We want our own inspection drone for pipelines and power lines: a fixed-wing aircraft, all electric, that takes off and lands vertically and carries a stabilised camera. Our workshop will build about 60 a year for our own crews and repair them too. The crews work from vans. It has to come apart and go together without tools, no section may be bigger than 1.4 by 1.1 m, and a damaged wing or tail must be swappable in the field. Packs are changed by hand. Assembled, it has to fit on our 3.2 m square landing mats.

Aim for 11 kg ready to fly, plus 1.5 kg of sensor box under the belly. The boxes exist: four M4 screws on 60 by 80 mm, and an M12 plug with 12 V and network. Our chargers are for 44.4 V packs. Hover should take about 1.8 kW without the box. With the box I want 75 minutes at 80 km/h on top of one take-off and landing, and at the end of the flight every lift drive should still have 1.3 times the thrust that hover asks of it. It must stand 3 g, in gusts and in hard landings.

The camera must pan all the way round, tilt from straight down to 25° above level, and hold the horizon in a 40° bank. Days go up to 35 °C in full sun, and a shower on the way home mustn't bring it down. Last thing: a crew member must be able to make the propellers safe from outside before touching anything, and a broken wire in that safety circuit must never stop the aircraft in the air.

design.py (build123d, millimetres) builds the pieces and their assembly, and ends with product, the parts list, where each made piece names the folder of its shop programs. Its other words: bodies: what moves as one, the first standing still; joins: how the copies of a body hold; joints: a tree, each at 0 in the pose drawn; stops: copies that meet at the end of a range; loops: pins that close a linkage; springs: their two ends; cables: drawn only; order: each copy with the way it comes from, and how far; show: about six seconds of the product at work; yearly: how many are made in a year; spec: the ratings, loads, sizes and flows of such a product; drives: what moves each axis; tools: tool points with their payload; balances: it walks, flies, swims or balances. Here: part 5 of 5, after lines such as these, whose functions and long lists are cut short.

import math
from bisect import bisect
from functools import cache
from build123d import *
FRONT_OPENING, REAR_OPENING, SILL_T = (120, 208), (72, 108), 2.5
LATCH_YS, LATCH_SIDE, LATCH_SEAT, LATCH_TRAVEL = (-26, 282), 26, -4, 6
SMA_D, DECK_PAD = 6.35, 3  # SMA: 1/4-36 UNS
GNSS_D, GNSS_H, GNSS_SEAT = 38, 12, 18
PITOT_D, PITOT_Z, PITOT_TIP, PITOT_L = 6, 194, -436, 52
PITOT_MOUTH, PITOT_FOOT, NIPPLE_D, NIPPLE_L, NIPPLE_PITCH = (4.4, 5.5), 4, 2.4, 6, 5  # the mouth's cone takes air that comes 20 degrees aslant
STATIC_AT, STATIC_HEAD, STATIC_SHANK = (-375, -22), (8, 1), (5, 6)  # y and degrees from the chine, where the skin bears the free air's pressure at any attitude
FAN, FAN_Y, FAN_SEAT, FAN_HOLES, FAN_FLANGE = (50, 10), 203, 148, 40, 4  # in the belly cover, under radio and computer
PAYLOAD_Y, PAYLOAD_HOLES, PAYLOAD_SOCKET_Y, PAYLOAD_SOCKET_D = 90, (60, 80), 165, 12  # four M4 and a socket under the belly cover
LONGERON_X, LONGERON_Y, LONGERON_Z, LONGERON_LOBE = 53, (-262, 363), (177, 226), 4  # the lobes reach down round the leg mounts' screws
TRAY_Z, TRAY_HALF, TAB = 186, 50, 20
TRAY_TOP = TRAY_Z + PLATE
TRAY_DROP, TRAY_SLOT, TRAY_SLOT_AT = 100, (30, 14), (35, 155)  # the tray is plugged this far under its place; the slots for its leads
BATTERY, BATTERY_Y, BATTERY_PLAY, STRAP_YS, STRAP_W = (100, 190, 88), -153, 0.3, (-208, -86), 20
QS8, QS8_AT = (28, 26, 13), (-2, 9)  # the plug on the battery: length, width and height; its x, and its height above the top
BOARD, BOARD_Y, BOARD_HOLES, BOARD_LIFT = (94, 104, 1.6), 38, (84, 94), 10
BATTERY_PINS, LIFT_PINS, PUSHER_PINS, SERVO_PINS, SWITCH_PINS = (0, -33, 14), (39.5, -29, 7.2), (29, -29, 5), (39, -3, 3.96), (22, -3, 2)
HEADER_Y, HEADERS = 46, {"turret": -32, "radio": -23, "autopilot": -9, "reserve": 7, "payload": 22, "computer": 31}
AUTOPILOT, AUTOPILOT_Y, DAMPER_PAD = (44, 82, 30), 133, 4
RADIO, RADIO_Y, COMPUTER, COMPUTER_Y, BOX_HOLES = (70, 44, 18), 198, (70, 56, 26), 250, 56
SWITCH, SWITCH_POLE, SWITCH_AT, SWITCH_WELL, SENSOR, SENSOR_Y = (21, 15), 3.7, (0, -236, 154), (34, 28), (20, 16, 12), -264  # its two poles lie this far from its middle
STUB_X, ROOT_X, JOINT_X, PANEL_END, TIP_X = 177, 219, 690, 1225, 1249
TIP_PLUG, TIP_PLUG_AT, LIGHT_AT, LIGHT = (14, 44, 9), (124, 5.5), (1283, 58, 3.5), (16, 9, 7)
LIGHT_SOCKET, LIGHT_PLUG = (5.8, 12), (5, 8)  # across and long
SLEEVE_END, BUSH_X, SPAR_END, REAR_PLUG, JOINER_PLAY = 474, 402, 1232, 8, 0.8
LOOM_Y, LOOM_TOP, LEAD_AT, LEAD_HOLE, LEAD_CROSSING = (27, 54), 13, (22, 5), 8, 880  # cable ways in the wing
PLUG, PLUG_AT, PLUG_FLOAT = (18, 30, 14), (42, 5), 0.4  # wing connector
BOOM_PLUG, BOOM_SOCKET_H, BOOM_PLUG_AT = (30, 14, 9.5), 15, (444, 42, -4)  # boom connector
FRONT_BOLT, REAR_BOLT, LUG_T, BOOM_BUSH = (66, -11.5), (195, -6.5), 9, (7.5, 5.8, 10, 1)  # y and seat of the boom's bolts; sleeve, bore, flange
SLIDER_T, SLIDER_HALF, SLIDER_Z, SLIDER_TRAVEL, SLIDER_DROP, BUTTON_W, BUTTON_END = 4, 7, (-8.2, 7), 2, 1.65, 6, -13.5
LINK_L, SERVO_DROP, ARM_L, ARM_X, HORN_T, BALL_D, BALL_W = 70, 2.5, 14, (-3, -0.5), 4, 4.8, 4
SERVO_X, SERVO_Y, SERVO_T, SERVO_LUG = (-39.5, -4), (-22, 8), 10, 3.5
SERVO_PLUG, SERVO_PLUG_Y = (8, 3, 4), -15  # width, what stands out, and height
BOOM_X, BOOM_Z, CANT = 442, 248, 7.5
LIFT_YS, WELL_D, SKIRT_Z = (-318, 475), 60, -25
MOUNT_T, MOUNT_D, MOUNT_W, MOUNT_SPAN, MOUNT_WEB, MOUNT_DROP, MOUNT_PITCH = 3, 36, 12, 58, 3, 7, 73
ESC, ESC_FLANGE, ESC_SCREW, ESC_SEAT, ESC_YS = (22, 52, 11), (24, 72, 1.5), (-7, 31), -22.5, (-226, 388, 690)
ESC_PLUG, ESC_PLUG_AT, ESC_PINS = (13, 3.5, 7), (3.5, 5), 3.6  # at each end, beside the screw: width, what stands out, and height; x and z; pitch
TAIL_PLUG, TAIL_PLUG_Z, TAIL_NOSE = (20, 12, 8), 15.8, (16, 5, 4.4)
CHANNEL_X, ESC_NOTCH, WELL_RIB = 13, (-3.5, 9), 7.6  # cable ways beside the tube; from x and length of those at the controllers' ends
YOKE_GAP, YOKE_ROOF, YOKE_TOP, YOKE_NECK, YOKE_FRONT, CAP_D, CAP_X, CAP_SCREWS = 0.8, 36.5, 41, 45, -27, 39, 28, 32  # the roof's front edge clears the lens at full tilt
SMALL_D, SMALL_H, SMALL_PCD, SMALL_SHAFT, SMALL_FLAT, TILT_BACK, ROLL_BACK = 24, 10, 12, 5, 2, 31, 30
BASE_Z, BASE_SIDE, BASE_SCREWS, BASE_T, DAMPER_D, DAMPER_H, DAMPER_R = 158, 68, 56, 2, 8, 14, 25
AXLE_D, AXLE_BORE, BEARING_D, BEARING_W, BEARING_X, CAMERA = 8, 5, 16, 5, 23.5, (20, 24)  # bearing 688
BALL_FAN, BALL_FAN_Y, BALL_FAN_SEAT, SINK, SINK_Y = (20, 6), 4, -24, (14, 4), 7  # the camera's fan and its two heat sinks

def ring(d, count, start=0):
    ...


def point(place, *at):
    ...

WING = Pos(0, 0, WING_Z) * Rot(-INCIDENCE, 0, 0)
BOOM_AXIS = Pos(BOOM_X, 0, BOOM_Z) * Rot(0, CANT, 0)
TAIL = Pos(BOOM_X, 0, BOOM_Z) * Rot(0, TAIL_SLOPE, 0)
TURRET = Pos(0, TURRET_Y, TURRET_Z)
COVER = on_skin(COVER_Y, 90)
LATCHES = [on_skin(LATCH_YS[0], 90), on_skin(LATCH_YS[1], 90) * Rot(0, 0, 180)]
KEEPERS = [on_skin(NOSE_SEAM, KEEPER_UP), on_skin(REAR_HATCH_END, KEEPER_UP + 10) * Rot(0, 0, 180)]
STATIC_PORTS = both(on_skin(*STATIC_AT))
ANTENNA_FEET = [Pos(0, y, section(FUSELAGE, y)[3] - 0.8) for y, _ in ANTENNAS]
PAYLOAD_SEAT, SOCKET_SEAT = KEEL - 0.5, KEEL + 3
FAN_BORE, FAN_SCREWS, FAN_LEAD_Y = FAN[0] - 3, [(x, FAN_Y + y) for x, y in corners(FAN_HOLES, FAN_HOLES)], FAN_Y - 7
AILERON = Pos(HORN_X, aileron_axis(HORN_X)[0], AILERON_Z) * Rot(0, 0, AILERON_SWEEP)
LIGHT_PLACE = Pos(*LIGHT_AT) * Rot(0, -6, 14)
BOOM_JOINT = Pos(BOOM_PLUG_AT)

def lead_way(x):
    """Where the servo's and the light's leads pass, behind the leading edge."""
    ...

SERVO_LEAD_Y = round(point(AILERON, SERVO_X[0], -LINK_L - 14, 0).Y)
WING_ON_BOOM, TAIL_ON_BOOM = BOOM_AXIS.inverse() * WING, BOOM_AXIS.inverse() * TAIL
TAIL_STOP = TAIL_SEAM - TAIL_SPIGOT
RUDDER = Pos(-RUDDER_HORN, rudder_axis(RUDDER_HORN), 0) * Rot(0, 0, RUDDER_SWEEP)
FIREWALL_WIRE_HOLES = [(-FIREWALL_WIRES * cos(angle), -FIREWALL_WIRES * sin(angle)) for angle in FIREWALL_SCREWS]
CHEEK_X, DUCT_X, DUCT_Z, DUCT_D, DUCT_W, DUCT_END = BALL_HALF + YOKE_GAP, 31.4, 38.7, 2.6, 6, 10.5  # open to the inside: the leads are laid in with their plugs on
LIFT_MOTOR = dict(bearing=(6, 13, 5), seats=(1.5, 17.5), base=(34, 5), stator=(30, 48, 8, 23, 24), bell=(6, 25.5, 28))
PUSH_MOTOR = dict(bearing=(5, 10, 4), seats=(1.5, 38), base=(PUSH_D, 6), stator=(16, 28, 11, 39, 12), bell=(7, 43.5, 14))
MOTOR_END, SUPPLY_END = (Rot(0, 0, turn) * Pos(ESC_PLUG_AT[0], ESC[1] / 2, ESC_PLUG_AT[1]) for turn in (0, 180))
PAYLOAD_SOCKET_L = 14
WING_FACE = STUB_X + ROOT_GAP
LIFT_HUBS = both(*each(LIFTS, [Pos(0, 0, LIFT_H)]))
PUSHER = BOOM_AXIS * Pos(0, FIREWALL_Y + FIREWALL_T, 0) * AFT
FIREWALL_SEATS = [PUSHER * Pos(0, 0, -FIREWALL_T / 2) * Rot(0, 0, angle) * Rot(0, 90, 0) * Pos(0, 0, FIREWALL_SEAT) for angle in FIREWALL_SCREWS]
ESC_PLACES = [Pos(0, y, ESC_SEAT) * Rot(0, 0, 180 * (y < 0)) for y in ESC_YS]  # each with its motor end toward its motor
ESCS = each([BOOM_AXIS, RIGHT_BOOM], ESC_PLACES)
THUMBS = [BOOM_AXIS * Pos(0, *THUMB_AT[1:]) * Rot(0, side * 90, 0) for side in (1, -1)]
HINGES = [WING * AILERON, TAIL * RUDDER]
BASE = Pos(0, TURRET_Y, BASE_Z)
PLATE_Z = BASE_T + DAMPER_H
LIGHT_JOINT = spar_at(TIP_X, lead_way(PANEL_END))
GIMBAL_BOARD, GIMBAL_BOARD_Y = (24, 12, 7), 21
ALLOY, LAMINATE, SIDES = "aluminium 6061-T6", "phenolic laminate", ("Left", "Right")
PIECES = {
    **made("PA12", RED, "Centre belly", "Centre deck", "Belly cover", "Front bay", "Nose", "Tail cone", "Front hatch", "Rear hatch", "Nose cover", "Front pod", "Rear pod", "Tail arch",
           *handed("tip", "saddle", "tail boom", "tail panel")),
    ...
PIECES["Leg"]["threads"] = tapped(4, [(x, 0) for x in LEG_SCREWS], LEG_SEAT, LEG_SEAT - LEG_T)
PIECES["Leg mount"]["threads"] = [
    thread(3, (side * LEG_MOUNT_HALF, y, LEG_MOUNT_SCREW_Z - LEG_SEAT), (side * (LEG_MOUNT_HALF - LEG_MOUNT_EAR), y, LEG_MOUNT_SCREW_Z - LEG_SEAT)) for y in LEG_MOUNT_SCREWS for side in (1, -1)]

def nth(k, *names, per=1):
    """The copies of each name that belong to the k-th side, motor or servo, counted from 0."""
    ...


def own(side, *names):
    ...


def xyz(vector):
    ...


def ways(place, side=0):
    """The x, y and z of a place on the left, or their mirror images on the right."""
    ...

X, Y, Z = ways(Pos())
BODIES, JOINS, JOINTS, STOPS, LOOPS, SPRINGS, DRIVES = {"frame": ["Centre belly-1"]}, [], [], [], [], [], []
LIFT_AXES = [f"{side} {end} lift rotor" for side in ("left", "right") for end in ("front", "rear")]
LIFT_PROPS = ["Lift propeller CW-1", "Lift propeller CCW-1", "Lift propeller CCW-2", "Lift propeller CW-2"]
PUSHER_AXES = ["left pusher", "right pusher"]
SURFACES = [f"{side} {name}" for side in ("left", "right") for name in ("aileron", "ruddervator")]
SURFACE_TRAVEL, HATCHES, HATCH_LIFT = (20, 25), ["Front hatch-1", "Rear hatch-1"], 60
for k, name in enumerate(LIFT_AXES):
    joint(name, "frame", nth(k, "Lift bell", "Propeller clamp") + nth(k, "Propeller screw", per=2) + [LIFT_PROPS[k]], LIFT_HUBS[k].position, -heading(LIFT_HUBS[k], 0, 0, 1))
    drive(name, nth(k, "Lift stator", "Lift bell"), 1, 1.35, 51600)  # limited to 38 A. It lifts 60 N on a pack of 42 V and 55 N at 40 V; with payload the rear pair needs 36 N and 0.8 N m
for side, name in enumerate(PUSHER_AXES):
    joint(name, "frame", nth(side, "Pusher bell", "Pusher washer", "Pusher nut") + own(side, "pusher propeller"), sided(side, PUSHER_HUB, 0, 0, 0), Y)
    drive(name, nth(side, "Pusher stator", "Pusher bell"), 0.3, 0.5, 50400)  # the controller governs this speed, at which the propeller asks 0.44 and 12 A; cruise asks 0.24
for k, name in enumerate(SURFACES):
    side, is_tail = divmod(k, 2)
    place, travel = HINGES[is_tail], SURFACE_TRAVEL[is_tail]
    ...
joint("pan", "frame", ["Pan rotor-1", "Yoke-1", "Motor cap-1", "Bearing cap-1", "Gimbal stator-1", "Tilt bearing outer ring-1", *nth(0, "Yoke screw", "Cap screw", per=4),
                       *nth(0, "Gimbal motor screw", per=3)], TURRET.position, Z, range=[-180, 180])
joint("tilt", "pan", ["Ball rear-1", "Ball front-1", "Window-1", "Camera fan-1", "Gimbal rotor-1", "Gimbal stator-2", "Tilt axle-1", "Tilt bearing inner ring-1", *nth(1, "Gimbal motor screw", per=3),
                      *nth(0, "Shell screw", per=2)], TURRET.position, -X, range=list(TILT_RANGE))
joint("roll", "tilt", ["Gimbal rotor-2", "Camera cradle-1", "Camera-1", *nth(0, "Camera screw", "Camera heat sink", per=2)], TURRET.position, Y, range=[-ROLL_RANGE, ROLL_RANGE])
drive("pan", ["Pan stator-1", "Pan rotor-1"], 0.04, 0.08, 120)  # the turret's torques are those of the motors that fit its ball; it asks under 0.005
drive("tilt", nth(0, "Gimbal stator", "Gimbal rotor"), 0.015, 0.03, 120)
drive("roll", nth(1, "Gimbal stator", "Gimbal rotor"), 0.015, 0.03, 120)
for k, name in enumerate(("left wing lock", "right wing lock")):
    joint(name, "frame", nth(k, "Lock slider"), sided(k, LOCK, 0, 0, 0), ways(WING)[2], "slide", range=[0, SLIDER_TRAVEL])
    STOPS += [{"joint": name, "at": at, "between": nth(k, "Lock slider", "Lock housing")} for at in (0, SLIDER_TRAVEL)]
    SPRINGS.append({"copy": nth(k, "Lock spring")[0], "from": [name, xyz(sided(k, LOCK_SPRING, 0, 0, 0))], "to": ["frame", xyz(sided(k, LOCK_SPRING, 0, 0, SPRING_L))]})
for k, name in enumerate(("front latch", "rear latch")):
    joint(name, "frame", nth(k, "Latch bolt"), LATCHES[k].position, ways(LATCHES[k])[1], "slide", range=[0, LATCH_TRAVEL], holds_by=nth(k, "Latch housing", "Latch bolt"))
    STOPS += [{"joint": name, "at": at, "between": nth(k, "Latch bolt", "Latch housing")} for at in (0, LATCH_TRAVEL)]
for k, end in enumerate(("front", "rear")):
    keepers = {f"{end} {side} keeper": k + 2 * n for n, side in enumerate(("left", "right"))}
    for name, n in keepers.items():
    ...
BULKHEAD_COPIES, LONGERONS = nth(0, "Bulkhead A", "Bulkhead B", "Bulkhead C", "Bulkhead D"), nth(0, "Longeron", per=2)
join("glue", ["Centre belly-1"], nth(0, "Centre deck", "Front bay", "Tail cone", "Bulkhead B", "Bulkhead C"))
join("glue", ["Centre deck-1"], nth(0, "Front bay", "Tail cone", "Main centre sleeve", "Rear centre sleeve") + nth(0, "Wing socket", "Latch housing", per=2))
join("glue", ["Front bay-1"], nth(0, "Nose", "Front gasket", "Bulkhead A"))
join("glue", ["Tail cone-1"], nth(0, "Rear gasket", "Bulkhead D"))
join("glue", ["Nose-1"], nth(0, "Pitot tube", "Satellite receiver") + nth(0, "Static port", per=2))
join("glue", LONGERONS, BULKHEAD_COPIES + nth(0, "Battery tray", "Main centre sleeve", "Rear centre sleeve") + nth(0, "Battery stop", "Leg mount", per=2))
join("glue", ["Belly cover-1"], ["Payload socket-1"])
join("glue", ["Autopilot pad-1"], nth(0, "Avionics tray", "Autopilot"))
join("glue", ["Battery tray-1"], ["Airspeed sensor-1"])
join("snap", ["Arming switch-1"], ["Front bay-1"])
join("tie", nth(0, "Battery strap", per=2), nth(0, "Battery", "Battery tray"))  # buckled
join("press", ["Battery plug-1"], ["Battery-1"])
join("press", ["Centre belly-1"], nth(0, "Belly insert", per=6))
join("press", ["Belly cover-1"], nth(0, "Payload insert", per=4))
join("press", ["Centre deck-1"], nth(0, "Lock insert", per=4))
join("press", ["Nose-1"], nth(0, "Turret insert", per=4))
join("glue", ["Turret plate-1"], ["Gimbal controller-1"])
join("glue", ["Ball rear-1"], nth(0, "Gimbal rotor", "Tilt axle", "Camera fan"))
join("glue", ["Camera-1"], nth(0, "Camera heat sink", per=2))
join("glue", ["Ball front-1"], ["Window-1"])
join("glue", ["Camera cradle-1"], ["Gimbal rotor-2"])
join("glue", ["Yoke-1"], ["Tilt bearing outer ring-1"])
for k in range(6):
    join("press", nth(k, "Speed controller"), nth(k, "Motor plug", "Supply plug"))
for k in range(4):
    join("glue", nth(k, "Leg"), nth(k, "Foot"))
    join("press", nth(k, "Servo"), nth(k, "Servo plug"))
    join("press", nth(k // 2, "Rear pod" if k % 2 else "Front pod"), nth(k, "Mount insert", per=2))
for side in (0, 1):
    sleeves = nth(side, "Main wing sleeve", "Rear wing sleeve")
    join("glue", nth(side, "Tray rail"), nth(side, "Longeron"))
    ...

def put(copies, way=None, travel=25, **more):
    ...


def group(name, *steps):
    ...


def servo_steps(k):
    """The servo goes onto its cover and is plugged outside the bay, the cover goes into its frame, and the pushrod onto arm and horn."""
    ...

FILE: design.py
def controller_steps(k):
    """Its motor is in by then. It is plugged just under its pocket, and the spare lead goes back in ahead of it."""
    (_, motor, up), name = ways(ESCS[k]), f"controller unit {k + 1}"
    return [group(name, put(nth(k, "Speed controller")), put(nth(k, "Motor plug"), motor, 10), put(nth(k, "Supply plug"), -motor, 10)),
            put(f"@{name}", -up), put(nth(k, "Controller screw", per=2), -up)]


def lift_steps(k):
    down, name = -ways(BOOM_AXIS, k // 2)[2], f"{LIFT_AXES[k]} unit"
    return [put(nth(k, "Mount insert", per=2), down),
            group(name, put(nth(k, "Motor mount")), put(nth(k, "Lift motor base", "Lift stator", "Lift bell") + nth(k, "Lift bearing", per=2), down), put(nth(k, "Lift motor screw", per=4), -down)),
            put(f"@{name}", down, 40), put(nth(k, "Mount screw", per=2), down, 30)]


def boom_group(side):
    up = ways(WING, side)[2]
    return group(f"{SIDES[side]} boom", put(nth(side, "Boom tube")), put(own(side, "saddle"), -Y, 630), put(nth(side, "Boom plug"), up), put(nth(side, "Boom bush", per=4), -up),
                 put(nth(side, "Front pod"), -Y, 350), put(nth(side, "Rear pod"), Y, 300),
                 put(nth(side, "Tail socket"), Y, 35), *lift_steps(2 * side), *lift_steps(2 * side + 1), *controller_steps(3 * side), *controller_steps(3 * side + 1))


def wing_group(side):
    out, aft, up = ways(WING, side)
    hinge = ways(HINGES[0], side)[0]
    skin_name, tip_name, rib_name, flap_name = (f"{SIDES[side]} {name}" for name in ("servo skin", "lit tip", "socket rib", "whole aileron"))
    return group(f"{SIDES[side]} wing", put(own(side, "root rib")), put(nth(side, "Lock pin", "Wing plug", "Root gasket"), -out, 30), put(nth(side, "Pin screw"), out, 50),
                 put(nth(side, "Main wing sleeve", "Rear wing sleeve"), out, 60), put(own(side, "root core"), up, 45), put(nth(2 * side, "Hardpoint"), out, 70),
                 group(rib_name, put(own(side, "boom rib")), put(nth(side, "Boom socket"), -up)), put(f"@{rib_name}", out, 60), put(nth(2 * side + 1, "Hardpoint"), out, 20),
                 put(own(side, "spar bush"), out, 80), put(nth(side, "Outer spar"), out, 90), put(own(side, "middle core"), up, 35), put(own(side, "joint rib"), out, 570),
                 put(own(side, "outer core"), up, 35), put(own(side, "tip rib"), out, 30), put(nth(side, "Light socket"), out, 15), put(nth(side, "Aileron hinge", per=2), -up, 20),
                 group(skin_name, put(own(side, "outer lower skin")), put(own(side, "servo frame"), up, 30)),
                 put(own(side, "inner lower skin"), -up, 50), put(f"@{skin_name}", -up, 50), put(own(side, "inner upper skin"), up, 50), put(own(side, "outer upper skin"), up, 50),
                 group(flap_name, put(own(side, "inner aileron")), put(own(side, "outer aileron"), hinge, 15)), put(f"@{flap_name}", -up, 30),
                 put(nth(side, "Aileron tube"), hinge, 580), *servo_steps(2 * side), put(nth(side, "Light plug"), out, 10),
                 group(tip_name, put(own(side, "tip")), put(nth(side, "Position light"), -ways(WING * LIGHT_PLACE, side)[1], 15)), put(f"@{tip_name}", out), put(nth(side, "Tip screw"), -up),
                 boom_group(side), put(f"@{SIDES[side]} boom", -up, 50), put(nth(side, "Boom bolt", per=4), -up, 40))


def tail_steps(side):
    down, across_boom = ways(TAIL, side)[0], ways(BOOM_AXIS, side)[0]
    (hinge, behind, above), motor, name = ways(HINGES[1], side), f"{PUSHER_AXES[side]} unit", f"{SIDES[side]} tail boom unit"
    return [put(nth(side, "Tail spar"), down, 30), put(own(side, "tail panel"), down, 420), put(nth(side, "Ruddervator hinge", per=3), behind, 45),
            group(name, put(own(side, "tail boom")), put(nth(side, "Tail plug"), -Y), put(nth(side, "Tail tube"), -Y, 310), put(nth(side, "Tail pilot"), -Y, 15),
                  put(nth(2 * side, "Tail insert"), across_boom, 15), put(nth(2 * side + 1, "Tail insert"), -across_boom, 15)),
            put(f"@{name}", down, 50), put(own(side, "ruddervator"), -above, 20), put(nth(side, "Ruddervator tube"), hinge, 470),
            group(motor, put(nth(side, "Firewall")), put(nth(side, "Cable bush"), Y), put(nth(side, "Pusher motor base", "Pusher stator", "Pusher bell") + nth(side, "Pusher bearing", per=2), Y),
                  put(nth(side, "Pusher motor screw", per=4), -Y)),
            put(f"@{motor}", Y, 50), *[put(nth(2 * side + k, "Firewall screw"), ways(seat, side)[2], 15) for k, seat in enumerate(FIREWALL_SEATS)],
            *controller_steps(3 * side + 2), *servo_steps(2 * side + 1)]


FRAME = group("equipment frame", put("Longeron-1"), put(["Battery tray-1"], -X, 10), put(nth(0, "Battery stop", per=2), -X, 10), put(nth(0, "Leg mount", per=2), -Z),
              put(nth(0, "Frame screw", per=4), X), put("Longeron-2", -X), put(nth(1, "Frame screw", per=4), -X), put("Tray rail-1", X), put("Tray rail-2", -X),
              put(nth(0, "Rail insert", per=6), -Z), put(BULKHEAD_COPIES, -Z, 90), put("Airspeed sensor-1", Z, 50))

AVIONICS = group("avionics", put("Avionics tray-1"), put(nth(0, "Board spacer", per=4) + ["Autopilot pad-1"], Z), put(nth(0, "Tray screw", per=4), -Z),
                 put(nth(0, "Radio", "Mission computer"), -Z), put(nth(1, "Tray screw", per=4), Z), put(nth(0, "Power board", "Autopilot"), Z), put(nth(0, "Board screw", per=4), Z))
BELLY = group("payload carrier", put("Belly cover-1"), put(nth(0, "Payload insert", per=4) + ["Payload socket-1"], -Z), put("Avionics fan-1", Z), put(nth(0, "Fan screw", per=4), Z))
TURRET_GROUP = group(
    "turret", group("camera unit", put("Camera cradle-1"), put("Camera-1", -Y), put("Camera screw-1", X), put("Camera screw-2", -X),
                    put("Camera heat sink-1", Z), put("Camera heat sink-2", -Z)),
    group("ball", put("Ball rear-1"), put("Camera fan-1", -Y, 35), put(nth(1, "Gimbal stator", "Gimbal rotor"), -Y, 50), put(nth(1, "Gimbal motor screw", per=3), Y), put("@camera unit", -Y, 40),
          put("Ball front-1", -Y), put(nth(0, "Shell screw", per=2), -Y), put("Window-1", -Y)),
    group("tilt unit", put("Motor cap-1"), put(nth(0, "Gimbal stator", "Gimbal rotor"), -X), put(nth(0, "Gimbal motor screw", per=3), X)),
    put("Turret plate-1"), put(nth(0, "Pan stator", "Pan rotor"), -Z), put(nth(0, "Damper", per=4), -Z), put(nth(0, "Plate screw", per=8), Z), put("Gimbal controller-1", Z),
    put("Turret base-1", -Z), put(nth(0, "Base screw", per=4), -Z), put("Yoke-1", -Z), put(nth(0, "Yoke screw", per=4), -Z), put("@ball", -Z, 75), put("@tilt unit", X),
    put(nth(0, "Cap screw", per=2), X), put(nth(0, "Tilt bearing outer ring", "Tilt bearing inner ring"), -X), put("Tilt axle-1", -X), put("Bearing cap-1", -X), put(nth(1, "Cap screw", per=2), -X))

DECK = [put("Centre deck-1"), *[put(nth(k, "Latch housing", "Latch bolt"), -ways(latch)[2], 30) for k, latch in enumerate(LATCHES)],
        put(nth(0, "Antenna jack", per=2), -Z), put(nth(0, "Antenna nut", per=2), Z)]
for side, out in enumerate((X, -X)):
    name = f"{SIDES[side]} lock"
    DECK += [put(nth(side, "Wing socket") + nth(side, "Lock insert", per=2), out), group(name, put(nth(side, "Lock housing")), put(nth(side, "Lock slider"), -out), put(nth(side, "Lock spring"), -out)),
             put(f"@{name}", out), put(nth(side, "Lock screw", per=2), out)]
BOLTS_DRAWN = [{nth(k, "Latch bolt")[0]: xyz(ways(latch)[1] * LATCH_TRAVEL)} for k, latch in enumerate(LATCHES)]
# The frame seats in the belly's groove. The sleeves go through before the bonds of frame and deck cure, and draw their bores into line
ORDER = [put("Centre belly-1"), put(nth(0, "Belly insert", per=6), -Z), FRAME, put("@equipment frame", Z, 100), group("deck", *DECK), put("@deck", Z, 100),
         put(nth(0, "Main centre sleeve", "Rear centre sleeve"), X, 370), put("Front bay-1", -Y, 260, aside=BOLTS_DRAWN[0]), put("Arming switch-1", -Z, 30),
         put("Tail cone-1", Y, 90, aside=BOLTS_DRAWN[1]),
         group("nose", put("Nose-1"), put("Pitot tube-1", Y, 180), *[put(nth(k, "Static port"), ways(port)[2], 15) for k, port in enumerate(STATIC_PORTS)]), put("@nose", -Y, 30),
         put("Satellite receiver-1", ways(COVER)[2]), put("Nose cover-1", ways(COVER)[2]), put(nth(0, "Nose cover screw", per=4), ways(COVER)[2])]
for k in range(4):
    ORDER += [put(nth(k, "Leg"), (X, -X)[k // 2], 80), put(nth(k, "Leg screw", per=2), Z, 120), put(nth(k, "Foot"), -Z)]
# The tray is plugged on a stand under the open belly, where every socket is in sight and free from the side; the battery's leads are passed forward to
# the hatch. Then it is lifted, and the spare lengths fold up above it. The belly cover is plugged as it hangs
ORDER += [AVIONICS, put("@avionics", -Z, TRAY_DROP), put(nth(0, "Rail screw", per=6), -Z, 60), BELLY, put("@payload carrier", -Z, 40), put(nth(0, "Belly screw", per=6), -Z)]
ORDER += [put(nth(0, "Turret insert", per=4), -Z), TURRET_GROUP, put("@turret", -Z, 40), put(nth(0, "Turret screw", per=4), -Z, 10), put(nth(0, "Main joiner", "Rear joiner"), X, 680)]
for side, out in enumerate((X, -X)):
    ORDER += [wing_group(side), put(f"@{SIDES[side]} wing", out, 320, aside={nth(side, "Lock slider")[0]: xyz(ways(WING)[2] * SLIDER_TRAVEL)})]
ORDER += [group("tail", put("Tail arch-1"), *tail_steps(0), *tail_steps(1)), put("@tail", Y, 190),
          *[put(nth(k, "Thumb screw"), ways(THUMBS[k % 2], k // 2)[2]) for k in range(4)],
          put("Battery-1", Z, 130), put(nth(0, "Battery strap", per=2), in_place="tied"),  # the open straps lie under the tray since the frame was built
          put("Battery plug-1", X, 12), put(nth(0, "Front gasket", "Rear gasket"), Z, 60),
          *[put(name, Z, HATCH_LIFT, aside=drawn) for name, drawn in zip(HATCHES, BOLTS_DRAWN)],
          *[put(nth(k, name), ways(KEEPERS[k % 2], k // 2)[2]) for k in range(4) for name in ("Keeper", "Keeper washer", "Keeper bush", "Keeper screw")], put(nth(0, "Telemetry antenna", "Video antenna"), Z)]
for k, hub in enumerate(LIFT_HUBS):
    ORDER += [put(copies, ways(hub)[2]) for copies in (LIFT_PROPS[k], nth(k, "Propeller clamp"), nth(k, "Propeller screw", per=2))]
for side in (0, 1):
    ORDER += [put(copies, Y) for copies in (own(side, "pusher propeller"), nth(side, "Pusher washer"), nth(side, "Pusher nut"))]


# Supply and signals
#   44.4 V, 41 A in hover, 49 A with payload, and 155 A for seconds (4 x 38 A lift and 3 A converters; the pushers' 2 x 12 A only as the lift
#     allows): battery with its 150 A fuse, QS8 plug under the front hatch, leads soldered into the board. For each wing: shunts, two switching
#     transistors in the return, an XT60 for the two lift controllers (76 A for seconds, current-limited and, as a cut would drop the aircraft, not
#     fused), and an XT30 behind a 15 A fuse for the pusher's controller. Both pairs pass the wing and boom connectors. Each controller (50 A) has a
#     plug for supply and signal, and one for its motor's three phases and, on the lift motors, the Hall lead for parking.
#   Six converters, each behind its own fuse and each good for 5 A; each voltage has its own kind of plug:
#   7.4 V, 5 A, one for each side (VH): aileron and ruddervator servo, 2.5 A each at stall, on cores of 0.34 mm2 with a plug at the servo. They are live
#     whenever the pack is in, and nothing else hangs on them. The tail's connector takes the pusher's pair, the servo's 7.4 V, ground and signal, and
#     5 V and signal for the controller's isolated input; one contact is spare.
#   5 V, 1.5 A, twice (XH, 6 and 3 pins), to the autopilot's two inputs, either of which carries it: autopilot, and from it satellite receiver, airspeed
#     sensor, position lights and the controllers' isolated inputs.
#   12 V, 1.7 A (XH, 2 pins): radio and mission computer, which feeds the avionics fan.
#   12 V, 3.3 A (XH, 2 pins): payload socket, and gimbal controller with the pan motor and its encoder. The slip ring's 18 ways take the phases and encoders of
#     tilt and roll motor, and the camera's supply, inertial sensor and video, which goes on to the mission computer. The camera feeds its own fan.
#   Stop: the arming switch (PH, 4 pins), outside under the front bay, closes to disarm, like a magneto's. It has two poles, each with its own pair of
#     leads. Only when both are closed does the board ground the gates of the transistors to all six controllers and shut down the turret's converter.
#     No flight current hangs on it, so a broken lead or plug stops nothing, nor does a short in one pair; the autopilot reads both arming lines, and its
#     check before flight needs to see each change. Its kill output opens the same transistors by radio, before anyone comes near. It lets the position
#     lights burn steadily only while both poles are closed, flash in pairs while only the kill output cuts the propellers off, and flash singly
#     while they are live.
CABLES = []
PLUS, MINUS, SIGNAL, PHASE = "red rubber", "black rubber", "grey rubber", "blue rubber"
BATTERY_WIRE, MAIN_WIRE, BOOM_WIRE, TAIL_WIRE, PHASE_WIRE, SIGNAL_WIRE, FINE_WIRE, GIMBAL_WIRE = 5.5, 4.2, 2.8, 2.3, 2, 1.8, 1, 0.5
SERVO_WIRE, HOSE = 1.3, 4
SERVO_CORES, PHASE_CORES = (MINUS, PLUS, SIGNAL), (PHASE,) * 3


def lead(d, finish, *spots_, bodies=("frame",), twice=False, hand=1, widest=10):
    """A cable through corners that are rounded as widely as its stretches allow. bodies: one for each corner, or one for all. hand -1: its mirror image only."""
    spots_ = [Vector(spot) for spot in spots_]
    bodies = list(bodies) + [bodies[-1]] * len(spots_)
    runs = [b - a for a, b in zip(spots_, spots_[1:])]
    halves = [0, *(math.tan(math.radians(a.get_angle(b)) / 2) for a, b in zip(runs, runs[1:])), 0]
    room = [run.length / (a + b + 1e-9) for run, a, b in zip(runs, halves, halves[1:])]
    through = [(bodies[0], spots_[0], runs[0])]
    for k in range(1, len(runs)):
        back = halves[k] * min(room[k - 1], room[k], widest * d)
        through += [(bodies[k], spots_[k] - runs[k - 1].normalized() * back, runs[k - 1]), (bodies[k], spots_[k] + runs[k].normalized() * back, runs[k])]
    through.append((bodies[len(runs)], spots_[-1], runs[-1]))
    through = [a for a, b in zip(through, through[1:]) if (a[1] - b[1]).length > 0.3] + through[-1:]
    for side in (hand, -hand)[:1 + twice]:
        flip = lambda v: xyz(Vector(side * v.X, v.Y, v.Z))
        CABLES.append({"d": d, "finish": finish, "through": [[body, flip(at), flip(way.normalized())] for body, at, way in through]})


def ribbon(d, finishes, step, *spots_, **more):
    """Cores side by side, step apart."""
    for k, finish in enumerate(finishes):
        lead(d, finish, *(Vector(spot) + Vector(step) * (k - (len(finishes) - 1) / 2) for spot in spots_), **more)


def inside(place, *spots_):
    return [point(place, *spot) for spot in spots_]


def header(name, high):
    """From a header on the power board straight up."""
    return from_board(HEADERS[name], HEADER_Y, high)


def port(unit, unit_y, z, side, k, count, out):
    """Into the k-th of the sockets along a unit's side."""
    y = unit_y + 12 * (k - (count - 1) / 2)
    return [(side * x, y, z + unit[2] / 2) for x in (unit[0] / 2 + out, unit[0] / 2 - 2)]


def pilot_port(side, k, out=12):
    return port(AUTOPILOT, AUTOPILOT_Y, TRAY_TOP + DAMPER_PAD, side, k, 6, out)


def radio_port(side, k, out=9):
    return port(RADIO, RADIO_Y, TRAY_Z - RADIO[2], side, k, 3, out)


def computer_port(side, k, out=9):
    return port(COMPUTER, COMPUTER_Y, TRAY_Z - COMPUTER[2], side, k, 3, out)


BOARD_TOP = TRAY_TOP + BOARD_LIFT + BOARD[2]
SOCKET_BACK, PLUG_BACK, WIRE_WAY = STUB_X - PLUG[0], WING_FACE + PLUG[0], LONGERON_X + 0.8
# Places on the back of the wing's connectors, about their middle
LIFT_PAIR, PUSHER_PAIR, SIGNAL_PIN, SERVO_PIN = ((-8, -1), (8, -1)), ((-3, -3.5), (3, -3.5)), (-2, 3), (3, 3.5)


def wing_loop(y, low, high, pin):
    """A service loop toward the middle of the bay, and out to the back of the wing's socket."""
    return [(8, y, low), (8, y, high), *inside(WING, *[(out, PLUG_AT[0] + pin[0], PLUG_AT[1] + pin[1]) for out in (104, SOCKET_BACK)])]


def from_board(x, y, high):
    return [(x, BOARD_Y + y, z) for z in (BOARD_TOP, high)]


def through_tray(side, x, y, high, low):
    """Down through one of the tray's slots, about its middle."""
    return [(side * (TRAY_SLOT_AT[0] + x), TRAY_SLOT_AT[1] + y, z) for z in (high, low)]


def from_nose(side, z, y):
    """Along the battery, and up in a service loop behind it."""
    return [(side * WIRE_WAY, -20, z), (side * 62, y, z), (side * 62, y, z + 38), (side * 62, 16 - y, z + 38), (side * 60, 16 - y, z - 2), (side * 47, 56, z - 2)]


for k, finish in enumerate((MINUS, PLUS)):
    y = BOARD_Y + BATTERY_PINS[1] + (k - 0.5) * BATTERY_PINS[2]
    side, start, top, low = (BATTERY[0] + FRONT_OPENING[0]) / 4, BATTERY_Y + 12 * k - 6, TRAY_TOP + BATTERY[2] + QS8_AT[1], 241 + 7 * k
    lead(BATTERY_WIRE, finish, (QS8_AT[0] + QS8[0], start, top), (side, start, top), (side, -98 + 6 * k, low), (side, -44, low), (0, y, low - 6), (0, y, BOARD_TOP), widest=5)
    lead(MAIN_WIRE, finish, *from_board(LIFT_PINS[0], LIFT_PINS[1] + (k - 0.5) * LIFT_PINS[2], 234), *wing_loop(30 + 26 * k, 234, 302, LIFT_PAIR[k]), twice=True, widest=3.5)
    lead(TAIL_WIRE, finish, *from_board(PUSHER_PINS[0], PUSHER_PINS[1] + (k - 0.5) * PUSHER_PINS[2], 220), *wing_loop(36 + 14 * k, 220, 296, PUSHER_PAIR[k]), twice=True, widest=4)
lead(3.2, PLUS, *from_board(*SERVO_PINS[:2], 243), *wing_loop(45, 243, 305, SERVO_PIN), twice=True, widest=3.2)
lead(3.2, SIGNAL, *pilot_port(1, 0, 18)[::-1], (40, 103, 244), (34, 41, 256), *wing_loop(41, 256, 305, SIGNAL_PIN), twice=True, widest=3.2)
for name in ("autopilot", "reserve"):
    lead(2.2, PLUS, *header(name, 236), (HEADERS[name], AUTOPILOT_Y - 28, 236), (HEADERS[name], AUTOPILOT_Y - 28, TRAY_TOP + DAMPER_PAD + AUTOPILOT[2]))
lead(2.2, PLUS, *header("radio", 230), *through_tray(-1, 3, -9, 230, 171), (-46, 180, 171), *radio_port(-1, 1, 11))
lead(2.2, PLUS, *header("computer", 230), *through_tray(1, 3, -9, 230, 169), (47, 180, 169), *computer_port(1, 0, 12))
PAYLOAD_BACK, PAYLOAD_LOOP = SOCKET_SEAT + PAYLOAD_SOCKET_L, PAYLOAD_SOCKET_Y - 60
for side, finish, start in ((1, PLUS, [*header("payload", 226), *through_tray(1, -2, -9, 226, 174)]), (-1, SIGNAL, [*radio_port(-1, 0, 8)[::-1], (-43, 160, 177), (-33, 150, 176)])):
    lead(2.2, finish, *start, (side * 26, PAYLOAD_LOOP, 174), (side * 2, PAYLOAD_LOOP, 172), (side * 2, PAYLOAD_SOCKET_Y, 172), (side * 2, PAYLOAD_SOCKET_Y, PAYLOAD_BACK))
ribbon(FINE_WIRE, (MINUS, PLUS), Z * FINE_WIRE, *[(x, FAN_LEAD_Y, FAN_SEAT + 6) for x in (FAN[0] / 2, 44)], (44, 140, 159), (49, 136, 164), (49, 226, 164), *computer_port(1, 1, 14))
for k, (pole, side) in enumerate(((-1, -1), (1, -1), (1, 1), (-1, 1))):  # the front pole's pair runs outside the rear one's
    x, y = SWITCH_PINS[0] + (k - 1.5) * SWITCH_PINS[2], BOARD_Y + SWITCH_PINS[1]
    start, lane = SWITCH_AT[1] + pole * SWITCH_POLE, side * (5 - 1.5 * pole)
    lead(SIGNAL_WIRE, PLUS if side < 0 else MINUS, (side * 3.5, start, SWITCH_AT[2] + 17), (side * 3.5, start, 178.5 + 1.5 * pole), *[(lane, -226, 180)] * (pole < 0), (lane, -208, 180), (lane, -196, 158),
         (x - 10, -56, 158), (x - 10, -26, 163), (x - 10, -25.5, 217), (x, y - 16, 217), (x, y, 217), (x, y, BOARD_TOP))
lead(SIGNAL_WIRE, SIGNAL, *pilot_port(1, 5, 12)[::-1], (34, 163, 180), (42, 170, 178), *radio_port(1, 0, 7))
lead(SIGNAL_WIRE, SIGNAL, *pilot_port(-1, 5, 12)[::-1], (-34, 163, 181), (-49, 178, 181), *computer_port(-1, 1, 14))
lead(SIGNAL_WIRE, SIGNAL, *radio_port(-1, 2)[::-1], *computer_port(-1, 0))
for k, (foot, loop) in enumerate(zip(ANTENNA_FEET, ([(-14, 54, 262), (-14, 54, 244), (-14, 196, 250), (20, 196, 250)], [(0, 200, 289), (0, 258, 268), (24, 258, 238)]))):
    jack = point(foot, 0, 0, -DECK_PAD - 7)
    lead(SIGNAL_WIRE, MINUS, jack, jack - Z * 8.5, *loop, *through_tray(1, 4, 4 * k - 2, 244 - 6 * k, 181), (44 + 3 * k, 176, 181), *radio_port(1, 1 + k, 9 + 3 * k))
lead(SIGNAL_WIRE, SIGNAL, *inside(COVER, (0, 0, -GNSS_SEAT), (0, 0, -GNSS_SEAT - 16)), (WIRE_WAY, -285, 230), *from_nose(1, 230, -4), (48, 110, 226), *pilot_port(1, 1, 16))
lead(SIGNAL_WIRE, SIGNAL, *[(0, SENSOR_Y, z) for z in (TRAY_TOP + SENSOR[2], 222)], (-WIRE_WAY, SENSOR_Y - 6, 230), *from_nose(-1, 230, -4), (-48, 110, 226), *pilot_port(-1, 1, 16))
SENSOR_NIPPLE = SENSOR_Y - SENSOR[1] / 2 - NIPPLE_L
lead(HOSE, "clear rubber", (0, PITOT_TIP + PITOT_L + NIPPLE_L, PITOT_Z), (0, SENSOR_NIPPLE, PITOT_Z))
lead(HOSE, "clear rubber", *[point(STATIC_PORTS[0], 0, 0, -STATIC_SHANK[1] - NIPPLE_L - more) for more in (0, 20)], *[(NIPPLE_PITCH, SENSOR_NIPPLE - y, PITOT_Z) for y in (40, 0)], twice=True)
for x, z, y, end in ((-10, 234, -7, header("turret", 232)[::-1]), (10, 238, -10, [*through_tray(-1, 4, 5, 236, 166), (-48, 180, 166), *computer_port(-1, 2, 13)])):
    lead(2.2, PLUS if x < 0 else SIGNAL, *inside(BASE, (x, GIMBAL_BOARD_Y, PLATE_Z + BASE_T + GIMBAL_BOARD[2]), (x, GIMBAL_BOARD_Y, z - BASE_Z)), (-WIRE_WAY, -280, z), *from_nose(-1, z, y), *end)

# In the turret: the pan motor's own leads, those into the slip ring, and the same out of it to tilt motor, roll motor and camera
MOTOR_CORES, CAMERA_CORES, VIDEO_WIRE = (*PHASE_CORES, SIGNAL), (MINUS, PLUS, SIGNAL), 0.9
for d, cores, x, y, z in ((FINE_WIRE, MOTOR_CORES, 0, 7.8, 5.5), (GIMBAL_WIRE, MOTOR_CORES * 2 + CAMERA_CORES, 0.5, -7.8, 7.5), (VIDEO_WIRE, [SIGNAL], -2.8, -7.8, 7.5)):
    ribbon(d, cores, X * d, *inside(BASE, (x, GIMBAL_BOARD_Y - GIMBAL_BOARD[1] / 2, PLATE_Z + z), (x, y, PLATE_Z + z), (x, y, PLATE_Z)))
ribbon(GIMBAL_WIRE, MOTOR_CORES, Y * GIMBAL_WIRE, *inside(TURRET, (1, 0, YOKE_NECK), (1, 0, DUCT_Z), (DUCT_X, 0, DUCT_Z), (DUCT_X, 0, 17), (TILT_BACK - 1.5, 0, SMALL_D / 2)), bodies=["pan"], widest=9)
to_camera = lambda y: [(-13.6, y, 0), (-14, -16 + y, 2), (-10, -16 + y, 18), (0, -4 + y, 18), (0, -4 + y, CAMERA[0] / 2)]
for d, cores, y, rise, body, end in ((VIDEO_WIRE, [SIGNAL], -1.7, 0, "roll", to_camera(-1.7)), (GIMBAL_WIRE, CAMERA_CORES, -0.5, 0, "roll", to_camera(-0.5)),
                                     (GIMBAL_WIRE, MOTOR_CORES, 1.25, 0.8, "tilt", [(-14.8, 1.25, 0), (-14.8, 27.5, 0), (-SMALL_D / 2, 28, 0)])):
    way = [(-1, y, YOKE_NECK), (-1, y, DUCT_Z), (-DUCT_X, y, DUCT_Z), (-DUCT_X, y, 0), *end]
    ribbon(d, cores, (Y + Z * rise) * d, *inside(TURRET, *way), bodies=["pan"] * 4 + ["tilt"] * 3 + [body], widest=4.5 / d)
ribbon(GIMBAL_WIRE, (MINUS, PLUS), X * GIMBAL_WIRE, *inside(TURRET, (0, -4, -CAMERA[0] / 2), (0, -4, -15), (0, -19, -15), (0, -19, -21), (0, BALL_FAN_Y - BALL_FAN[0] / 2, -21)), bodies=["roll"] * 2 + ["tilt"])

# Along the wing, from its plug to the boom's socket
for d, finish, pin, y, z in ((MAIN_WIRE, MINUS, LIFT_PAIR[0], -4.2, 8), (MAIN_WIRE, PLUS, LIFT_PAIR[1], 4.2, 8), (TAIL_WIRE, MINUS, PUSHER_PAIR[0], -2, 4), (TAIL_WIRE, PLUS, PUSHER_PAIR[1], 2, 4),
                             (3.2, SIGNAL, SIGNAL_PIN, -1.8, 12.5), (3.2, PLUS, SERVO_PIN, 1.8, 12.5)):
    lead(d, finish, *inside(WING, *[(x, PLUG_AT[0] + pin[0], PLUG_AT[1] + pin[1]) for x in (PLUG_BACK, 340)]), *inside(WING * BOOM_JOINT, (-50, y, z), (-BOOM_PLUG[0] / 2, y, z)), twice=True)

# From the boom's plug down beside its tube: side of the tube, y of the drop, height in the channel
MOTOR_LANES = ((9.3, -14.4), (10.9, -17.1), (12.4, -14.4), (13.7, -17))  # x and z of the phases and the Hall lead, beside the mount's rib


def from_boom_plug(side, y, z):
    x, under = side * (CHANNEL_X + 0.1), point(WING_ON_BOOM * BOOM_JOINT, side * CHANNEL_X, 0, -BOOM_PLUG[2]).Z
    return inside(BOOM_AXIS, (x, y, under), (x, y, z))


def waves(x, y, z, step, count, high):
    """Spare length that lies in waves beside the tube."""
    return inside(BOOM_AXIS, *[(x, y + step * k, z + (0 < k <= count) * high * (-1) ** k) for k in range(count + 2)])


def at_controller(k, end, hand, pin, out):
    """Into a pin of the plug at one end of the k-th controller. The right boom's are not mirrored, so hand turns x round."""
    spots_ = inside(ESC_PLACES[k] * end, *[(pin * ESC_PINS, ESC_PLUG[1] + y, 0) for y in (out, 0)])
    return inside(BOOM_AXIS, *[(hand * spot.X, spot.Y, spot.Z) for spot in spots_])


def to_controller(side, k, hand, pin):
    """From the channel, with spare length, down under the tube to the k-th controller's supply plug."""
    way, x = math.copysign(1, ESC_YS[k]), side * (11.7 if pin else 14.1)
    drop = point(BOOM_AXIS, side * CHANNEL_X, ESC_YS[k] - way * (ESC[1] / 2 + 25), -13.5 if pin else -11)
    passing = inside(BOOM_AXIS, *[(side * CHANNEL_X, ESC_YS[k] - way * y, z - 3 * pin) for y, z in ((100, 3), (76, 0))])
    spare = (waves(x, -34, 4.5, -17, 4, 17)[:-1] + passing, waves(x, 210, 3, 16, 4, 15)[:-1] + passing, inside(BOOM_AXIS, (x + side, 593, 14), (x + side, 604, -20), (x + side, 624, 16)))[k]
    return [*spare, drop, *at_controller(k, SUPPLY_END, hand, -way * hand * side * pin, 9)]


def to_socket(side, z, x):
    y = TAIL_STOP - TAIL_PLUG[1]
    over_waves = [(side * CHANNEL_X, REAR_BOLT[0] + 9, z), (side * CHANNEL_X, 228, z + 6), (side * CHANNEL_X, y - 40, z + 6)]
    return inside(BOOM_AXIS, *over_waves, (side * x, y - 10, TAIL_PLUG_Z), (side * x, y, TAIL_PLUG_Z))


def from_plug(side, x, y):
    start = TAIL_STOP + TAIL_PLUG[1]
    return inside(BOOM_AXIS, (side * x, start, TAIL_PLUG_Z), (side * x, start + y, TAIL_PLUG_Z), (side * CHANNEL_X, start + y + 16, 11))

def servo_loop(place, first):
    """Round the servo's front and back into its plug: it lets the servo out of its bay."""
    y = SERVO_PLUG_Y - LINK_L
    return inside(place, *first, (12, -LINK_L - 29, 2), (12, y, 2), (SERVO_X[1] + 8, y, 2), (SERVO_X[1] + 5, y, -SERVO_DROP), (SERVO_X[1] + SERVO_PLUG[1], y, -SERVO_DROP))


for side, finish, aft in ((-1, PLUS, (42, 46.7, 4.2)), (1, MINUS, (40.6, 43.3, 2.2))):
    lead(TAIL_WIRE, finish, *from_boom_plug(side, *aft[1:]), *to_socket(side, aft[2], 5.8), twice=True)
    for hand in (1, -1):
        lead(BOOM_WIRE, finish, *from_boom_plug(side, 37.2, 1), point(BOOM_AXIS, side * CHANNEL_X, -22, 2), *to_controller(side, 0, hand, 1), hand=hand)
        lead(BOOM_WIRE, finish, *from_boom_plug(side, aft[0], -0.6), point(BOOM_AXIS, side * CHANNEL_X, 200, 0), *to_controller(side, 1, hand, 1), hand=hand)
        lead(TAIL_WIRE, finish, *from_plug(side, 5.8, 8)[:2], *to_controller(side, 2, hand, 1), hand=hand)
lead(SIGNAL_WIRE, SIGNAL, *from_boom_plug(1, 45.5, 4.4), *to_socket(1, 4.4, 1.5), twice=True)
ribbon(SERVO_WIRE, SERVO_CORES, ways(BOOM_AXIS)[0] * SERVO_WIRE, *from_boom_plug(1, 47.3, 6.6), *to_socket(1, 6.6, -1.5), twice=True)
ribbon(SERVO_WIRE, SERVO_CORES, ways(TAIL)[2] * SERVO_WIRE, *from_plug(-1, 1.5, 22), point(BOOM_AXIS, -CHANNEL_X, 810, 5),
       *servo_loop(TAIL * RUDDER, [(40, -84, 2), (16, -105, 2), (-40, -105, 2), (-40, -LINK_L - 27, 2)]), twice=True)
for hand in (1, -1):
    lead(SIGNAL_WIRE, SIGNAL, *from_boom_plug(-1, 39.6, -1.6), point(BOOM_AXIS, -CHANNEL_X, -22, -0.5), *to_controller(-1, 0, hand, 0), hand=hand)
    lead(SIGNAL_WIRE, SIGNAL, *from_boom_plug(-1, 44.5, 2), point(BOOM_AXIS, -CHANNEL_X, 200, 2.5), *to_controller(-1, 1, hand, 0), hand=hand)
    lead(SIGNAL_WIRE, SIGNAL, *from_plug(1, 1.5, 8)[:2], *to_controller(1, 2, hand, 0), hand=hand)
    for k, y in enumerate(LIFT_YS):
        way = math.copysign(1, y)
        for (x, z), pin, finish in zip(MOTOR_LANES, (-1, 0, 1, 1.6), (*PHASE_CORES, SIGNAL)):
            ends = (MOUNT_PITCH / 2 + 5, math.sqrt((LIFT_MOTOR["base"][0] / 2) ** 2 - x * x))
            lead(BOOM_WIRE if finish == PHASE else FINE_WIRE, finish, *at_controller(k, MOTOR_END, hand, pin, 4)[::-1], *inside(BOOM_AXIS, *[(hand * way * x, y - way * end, z) for end in ends]), hand=hand)
    for k, (x, y) in enumerate(ring(2.4, 3, 90)):
        hole = FIREWALL_WIRE_HOLES[1]
        lead(PHASE_WIRE, PHASE, *at_controller(2, MOTOR_END, hand, k - 1, 12)[::-1], point(BOOM_AXIS, 14 + x, 752, -13 + y), *waves(14 + x, 770, y, 14, 3, 22), point(BOOM_AXIS, 14 + x, 866, 6 + y),
             *inside(PUSHER, (hole[0] + x, hole[1] - y, -24), (hole[0] + x, hole[1] - y, PUSH_MOTOR["stator"][2] - 1.6)), hand=hand)


def along_wing(y, last):
    return inside(WING, (PLUG_BACK, 29 + y, 9), (BOOM_X + 18, 29 + y, 6), *[(x, lead_way(x)[0] + y, LEAD_AT[1]) for x in (SLEEVE_END - 2, last)])


ribbon(SERVO_WIRE, SERVO_CORES, Z * SERVO_WIRE, *along_wing(1.6, LEAD_CROSSING - 8), *inside(WING, (LEAD_CROSSING - 3, 74, -3.8), (LEAD_CROSSING + 4, 102, -3.8), (LEAD_CROSSING + 8, SERVO_LEAD_Y, 3)),
       *servo_loop(WING * AILERON, [(-47, -LINK_L - 14, 1.5), (-44, -LINK_L - 29, 2)]), twice=True)
ribbon(FINE_WIRE, (MINUS, PLUS), Z * FINE_WIRE, *along_wing(-1, PANEL_END), point(LIGHT_JOINT, 0, 0, -LIGHT_SOCKET[1]), twice=True)
ribbon(FINE_WIRE, (MINUS, PLUS), Z * FINE_WIRE, *inside(LIGHT_JOINT, (0, 0, LIGHT_PLUG[1]), (0, 0, LIGHT_PLUG[1] + 6)), *inside(WING, (TIP_X + 14, 125, 7), (TIP_X + 26, 125, 8)),
       *inside(WING * LIGHT_PLACE, (0, 18, 0), (0, LIGHT[1] / 2, 0)), twice=True)  # its spare length lets the tip come off as far as the plug


def surfaces(ailerons, ruddervators):
    return dict(zip(SURFACES, (ailerons, ruddervators, ailerons, -ruddervators)))


def rotors(lift, push):
    return {**dict(zip(LIFT_AXES, (-lift, lift, lift, -lift))), **dict(zip(PUSHER_AXES, (-push, push)))}


SHOW = [{"move": surfaces(20, 25), "seconds": 0.6}, {"move": surfaces(-20, -25), "seconds": 0.8},
        {"move": {**rotors(1440, 0), **surfaces(0, 0), "pan": 90, "tilt": -30}, "seconds": 1.6, "steady": True},
        {"move": {**rotors(2520, 1080), "pan": -90, "tilt": -60, "roll": 25}, "seconds": 1.5, "steady": True},
        {"move": {**rotors(2520, 2880), **surfaces(12, 10), "pan": 0, "tilt": -90, "roll": 0}, "seconds": 1.5, "steady": True}]

product = {
    "name": "Twin-boom VTOL inspection aircraft", "yearly": 60, "pieces": PIECES, "bodies": BODIES, "joins": JOINS, "joints": JOINTS, "stops": STOPS, "loops": LOOPS,
    "springs": SPRINGS, "cables": CABLES, "order": ORDER, "show": SHOW, "drives": DRIVES, "balances": True,
    "tools": [{"on": "Camera-1", "at": xyz(TURRET.position), "payload_kg": 0}, {"on": "Belly cover-1", "at": [0, PAYLOAD_Y, PAYLOAD_SEAT], "payload_kg": 1.5}],
    "spec": {"grams": 11000, "volts": 44.4, "watts": 1800}}
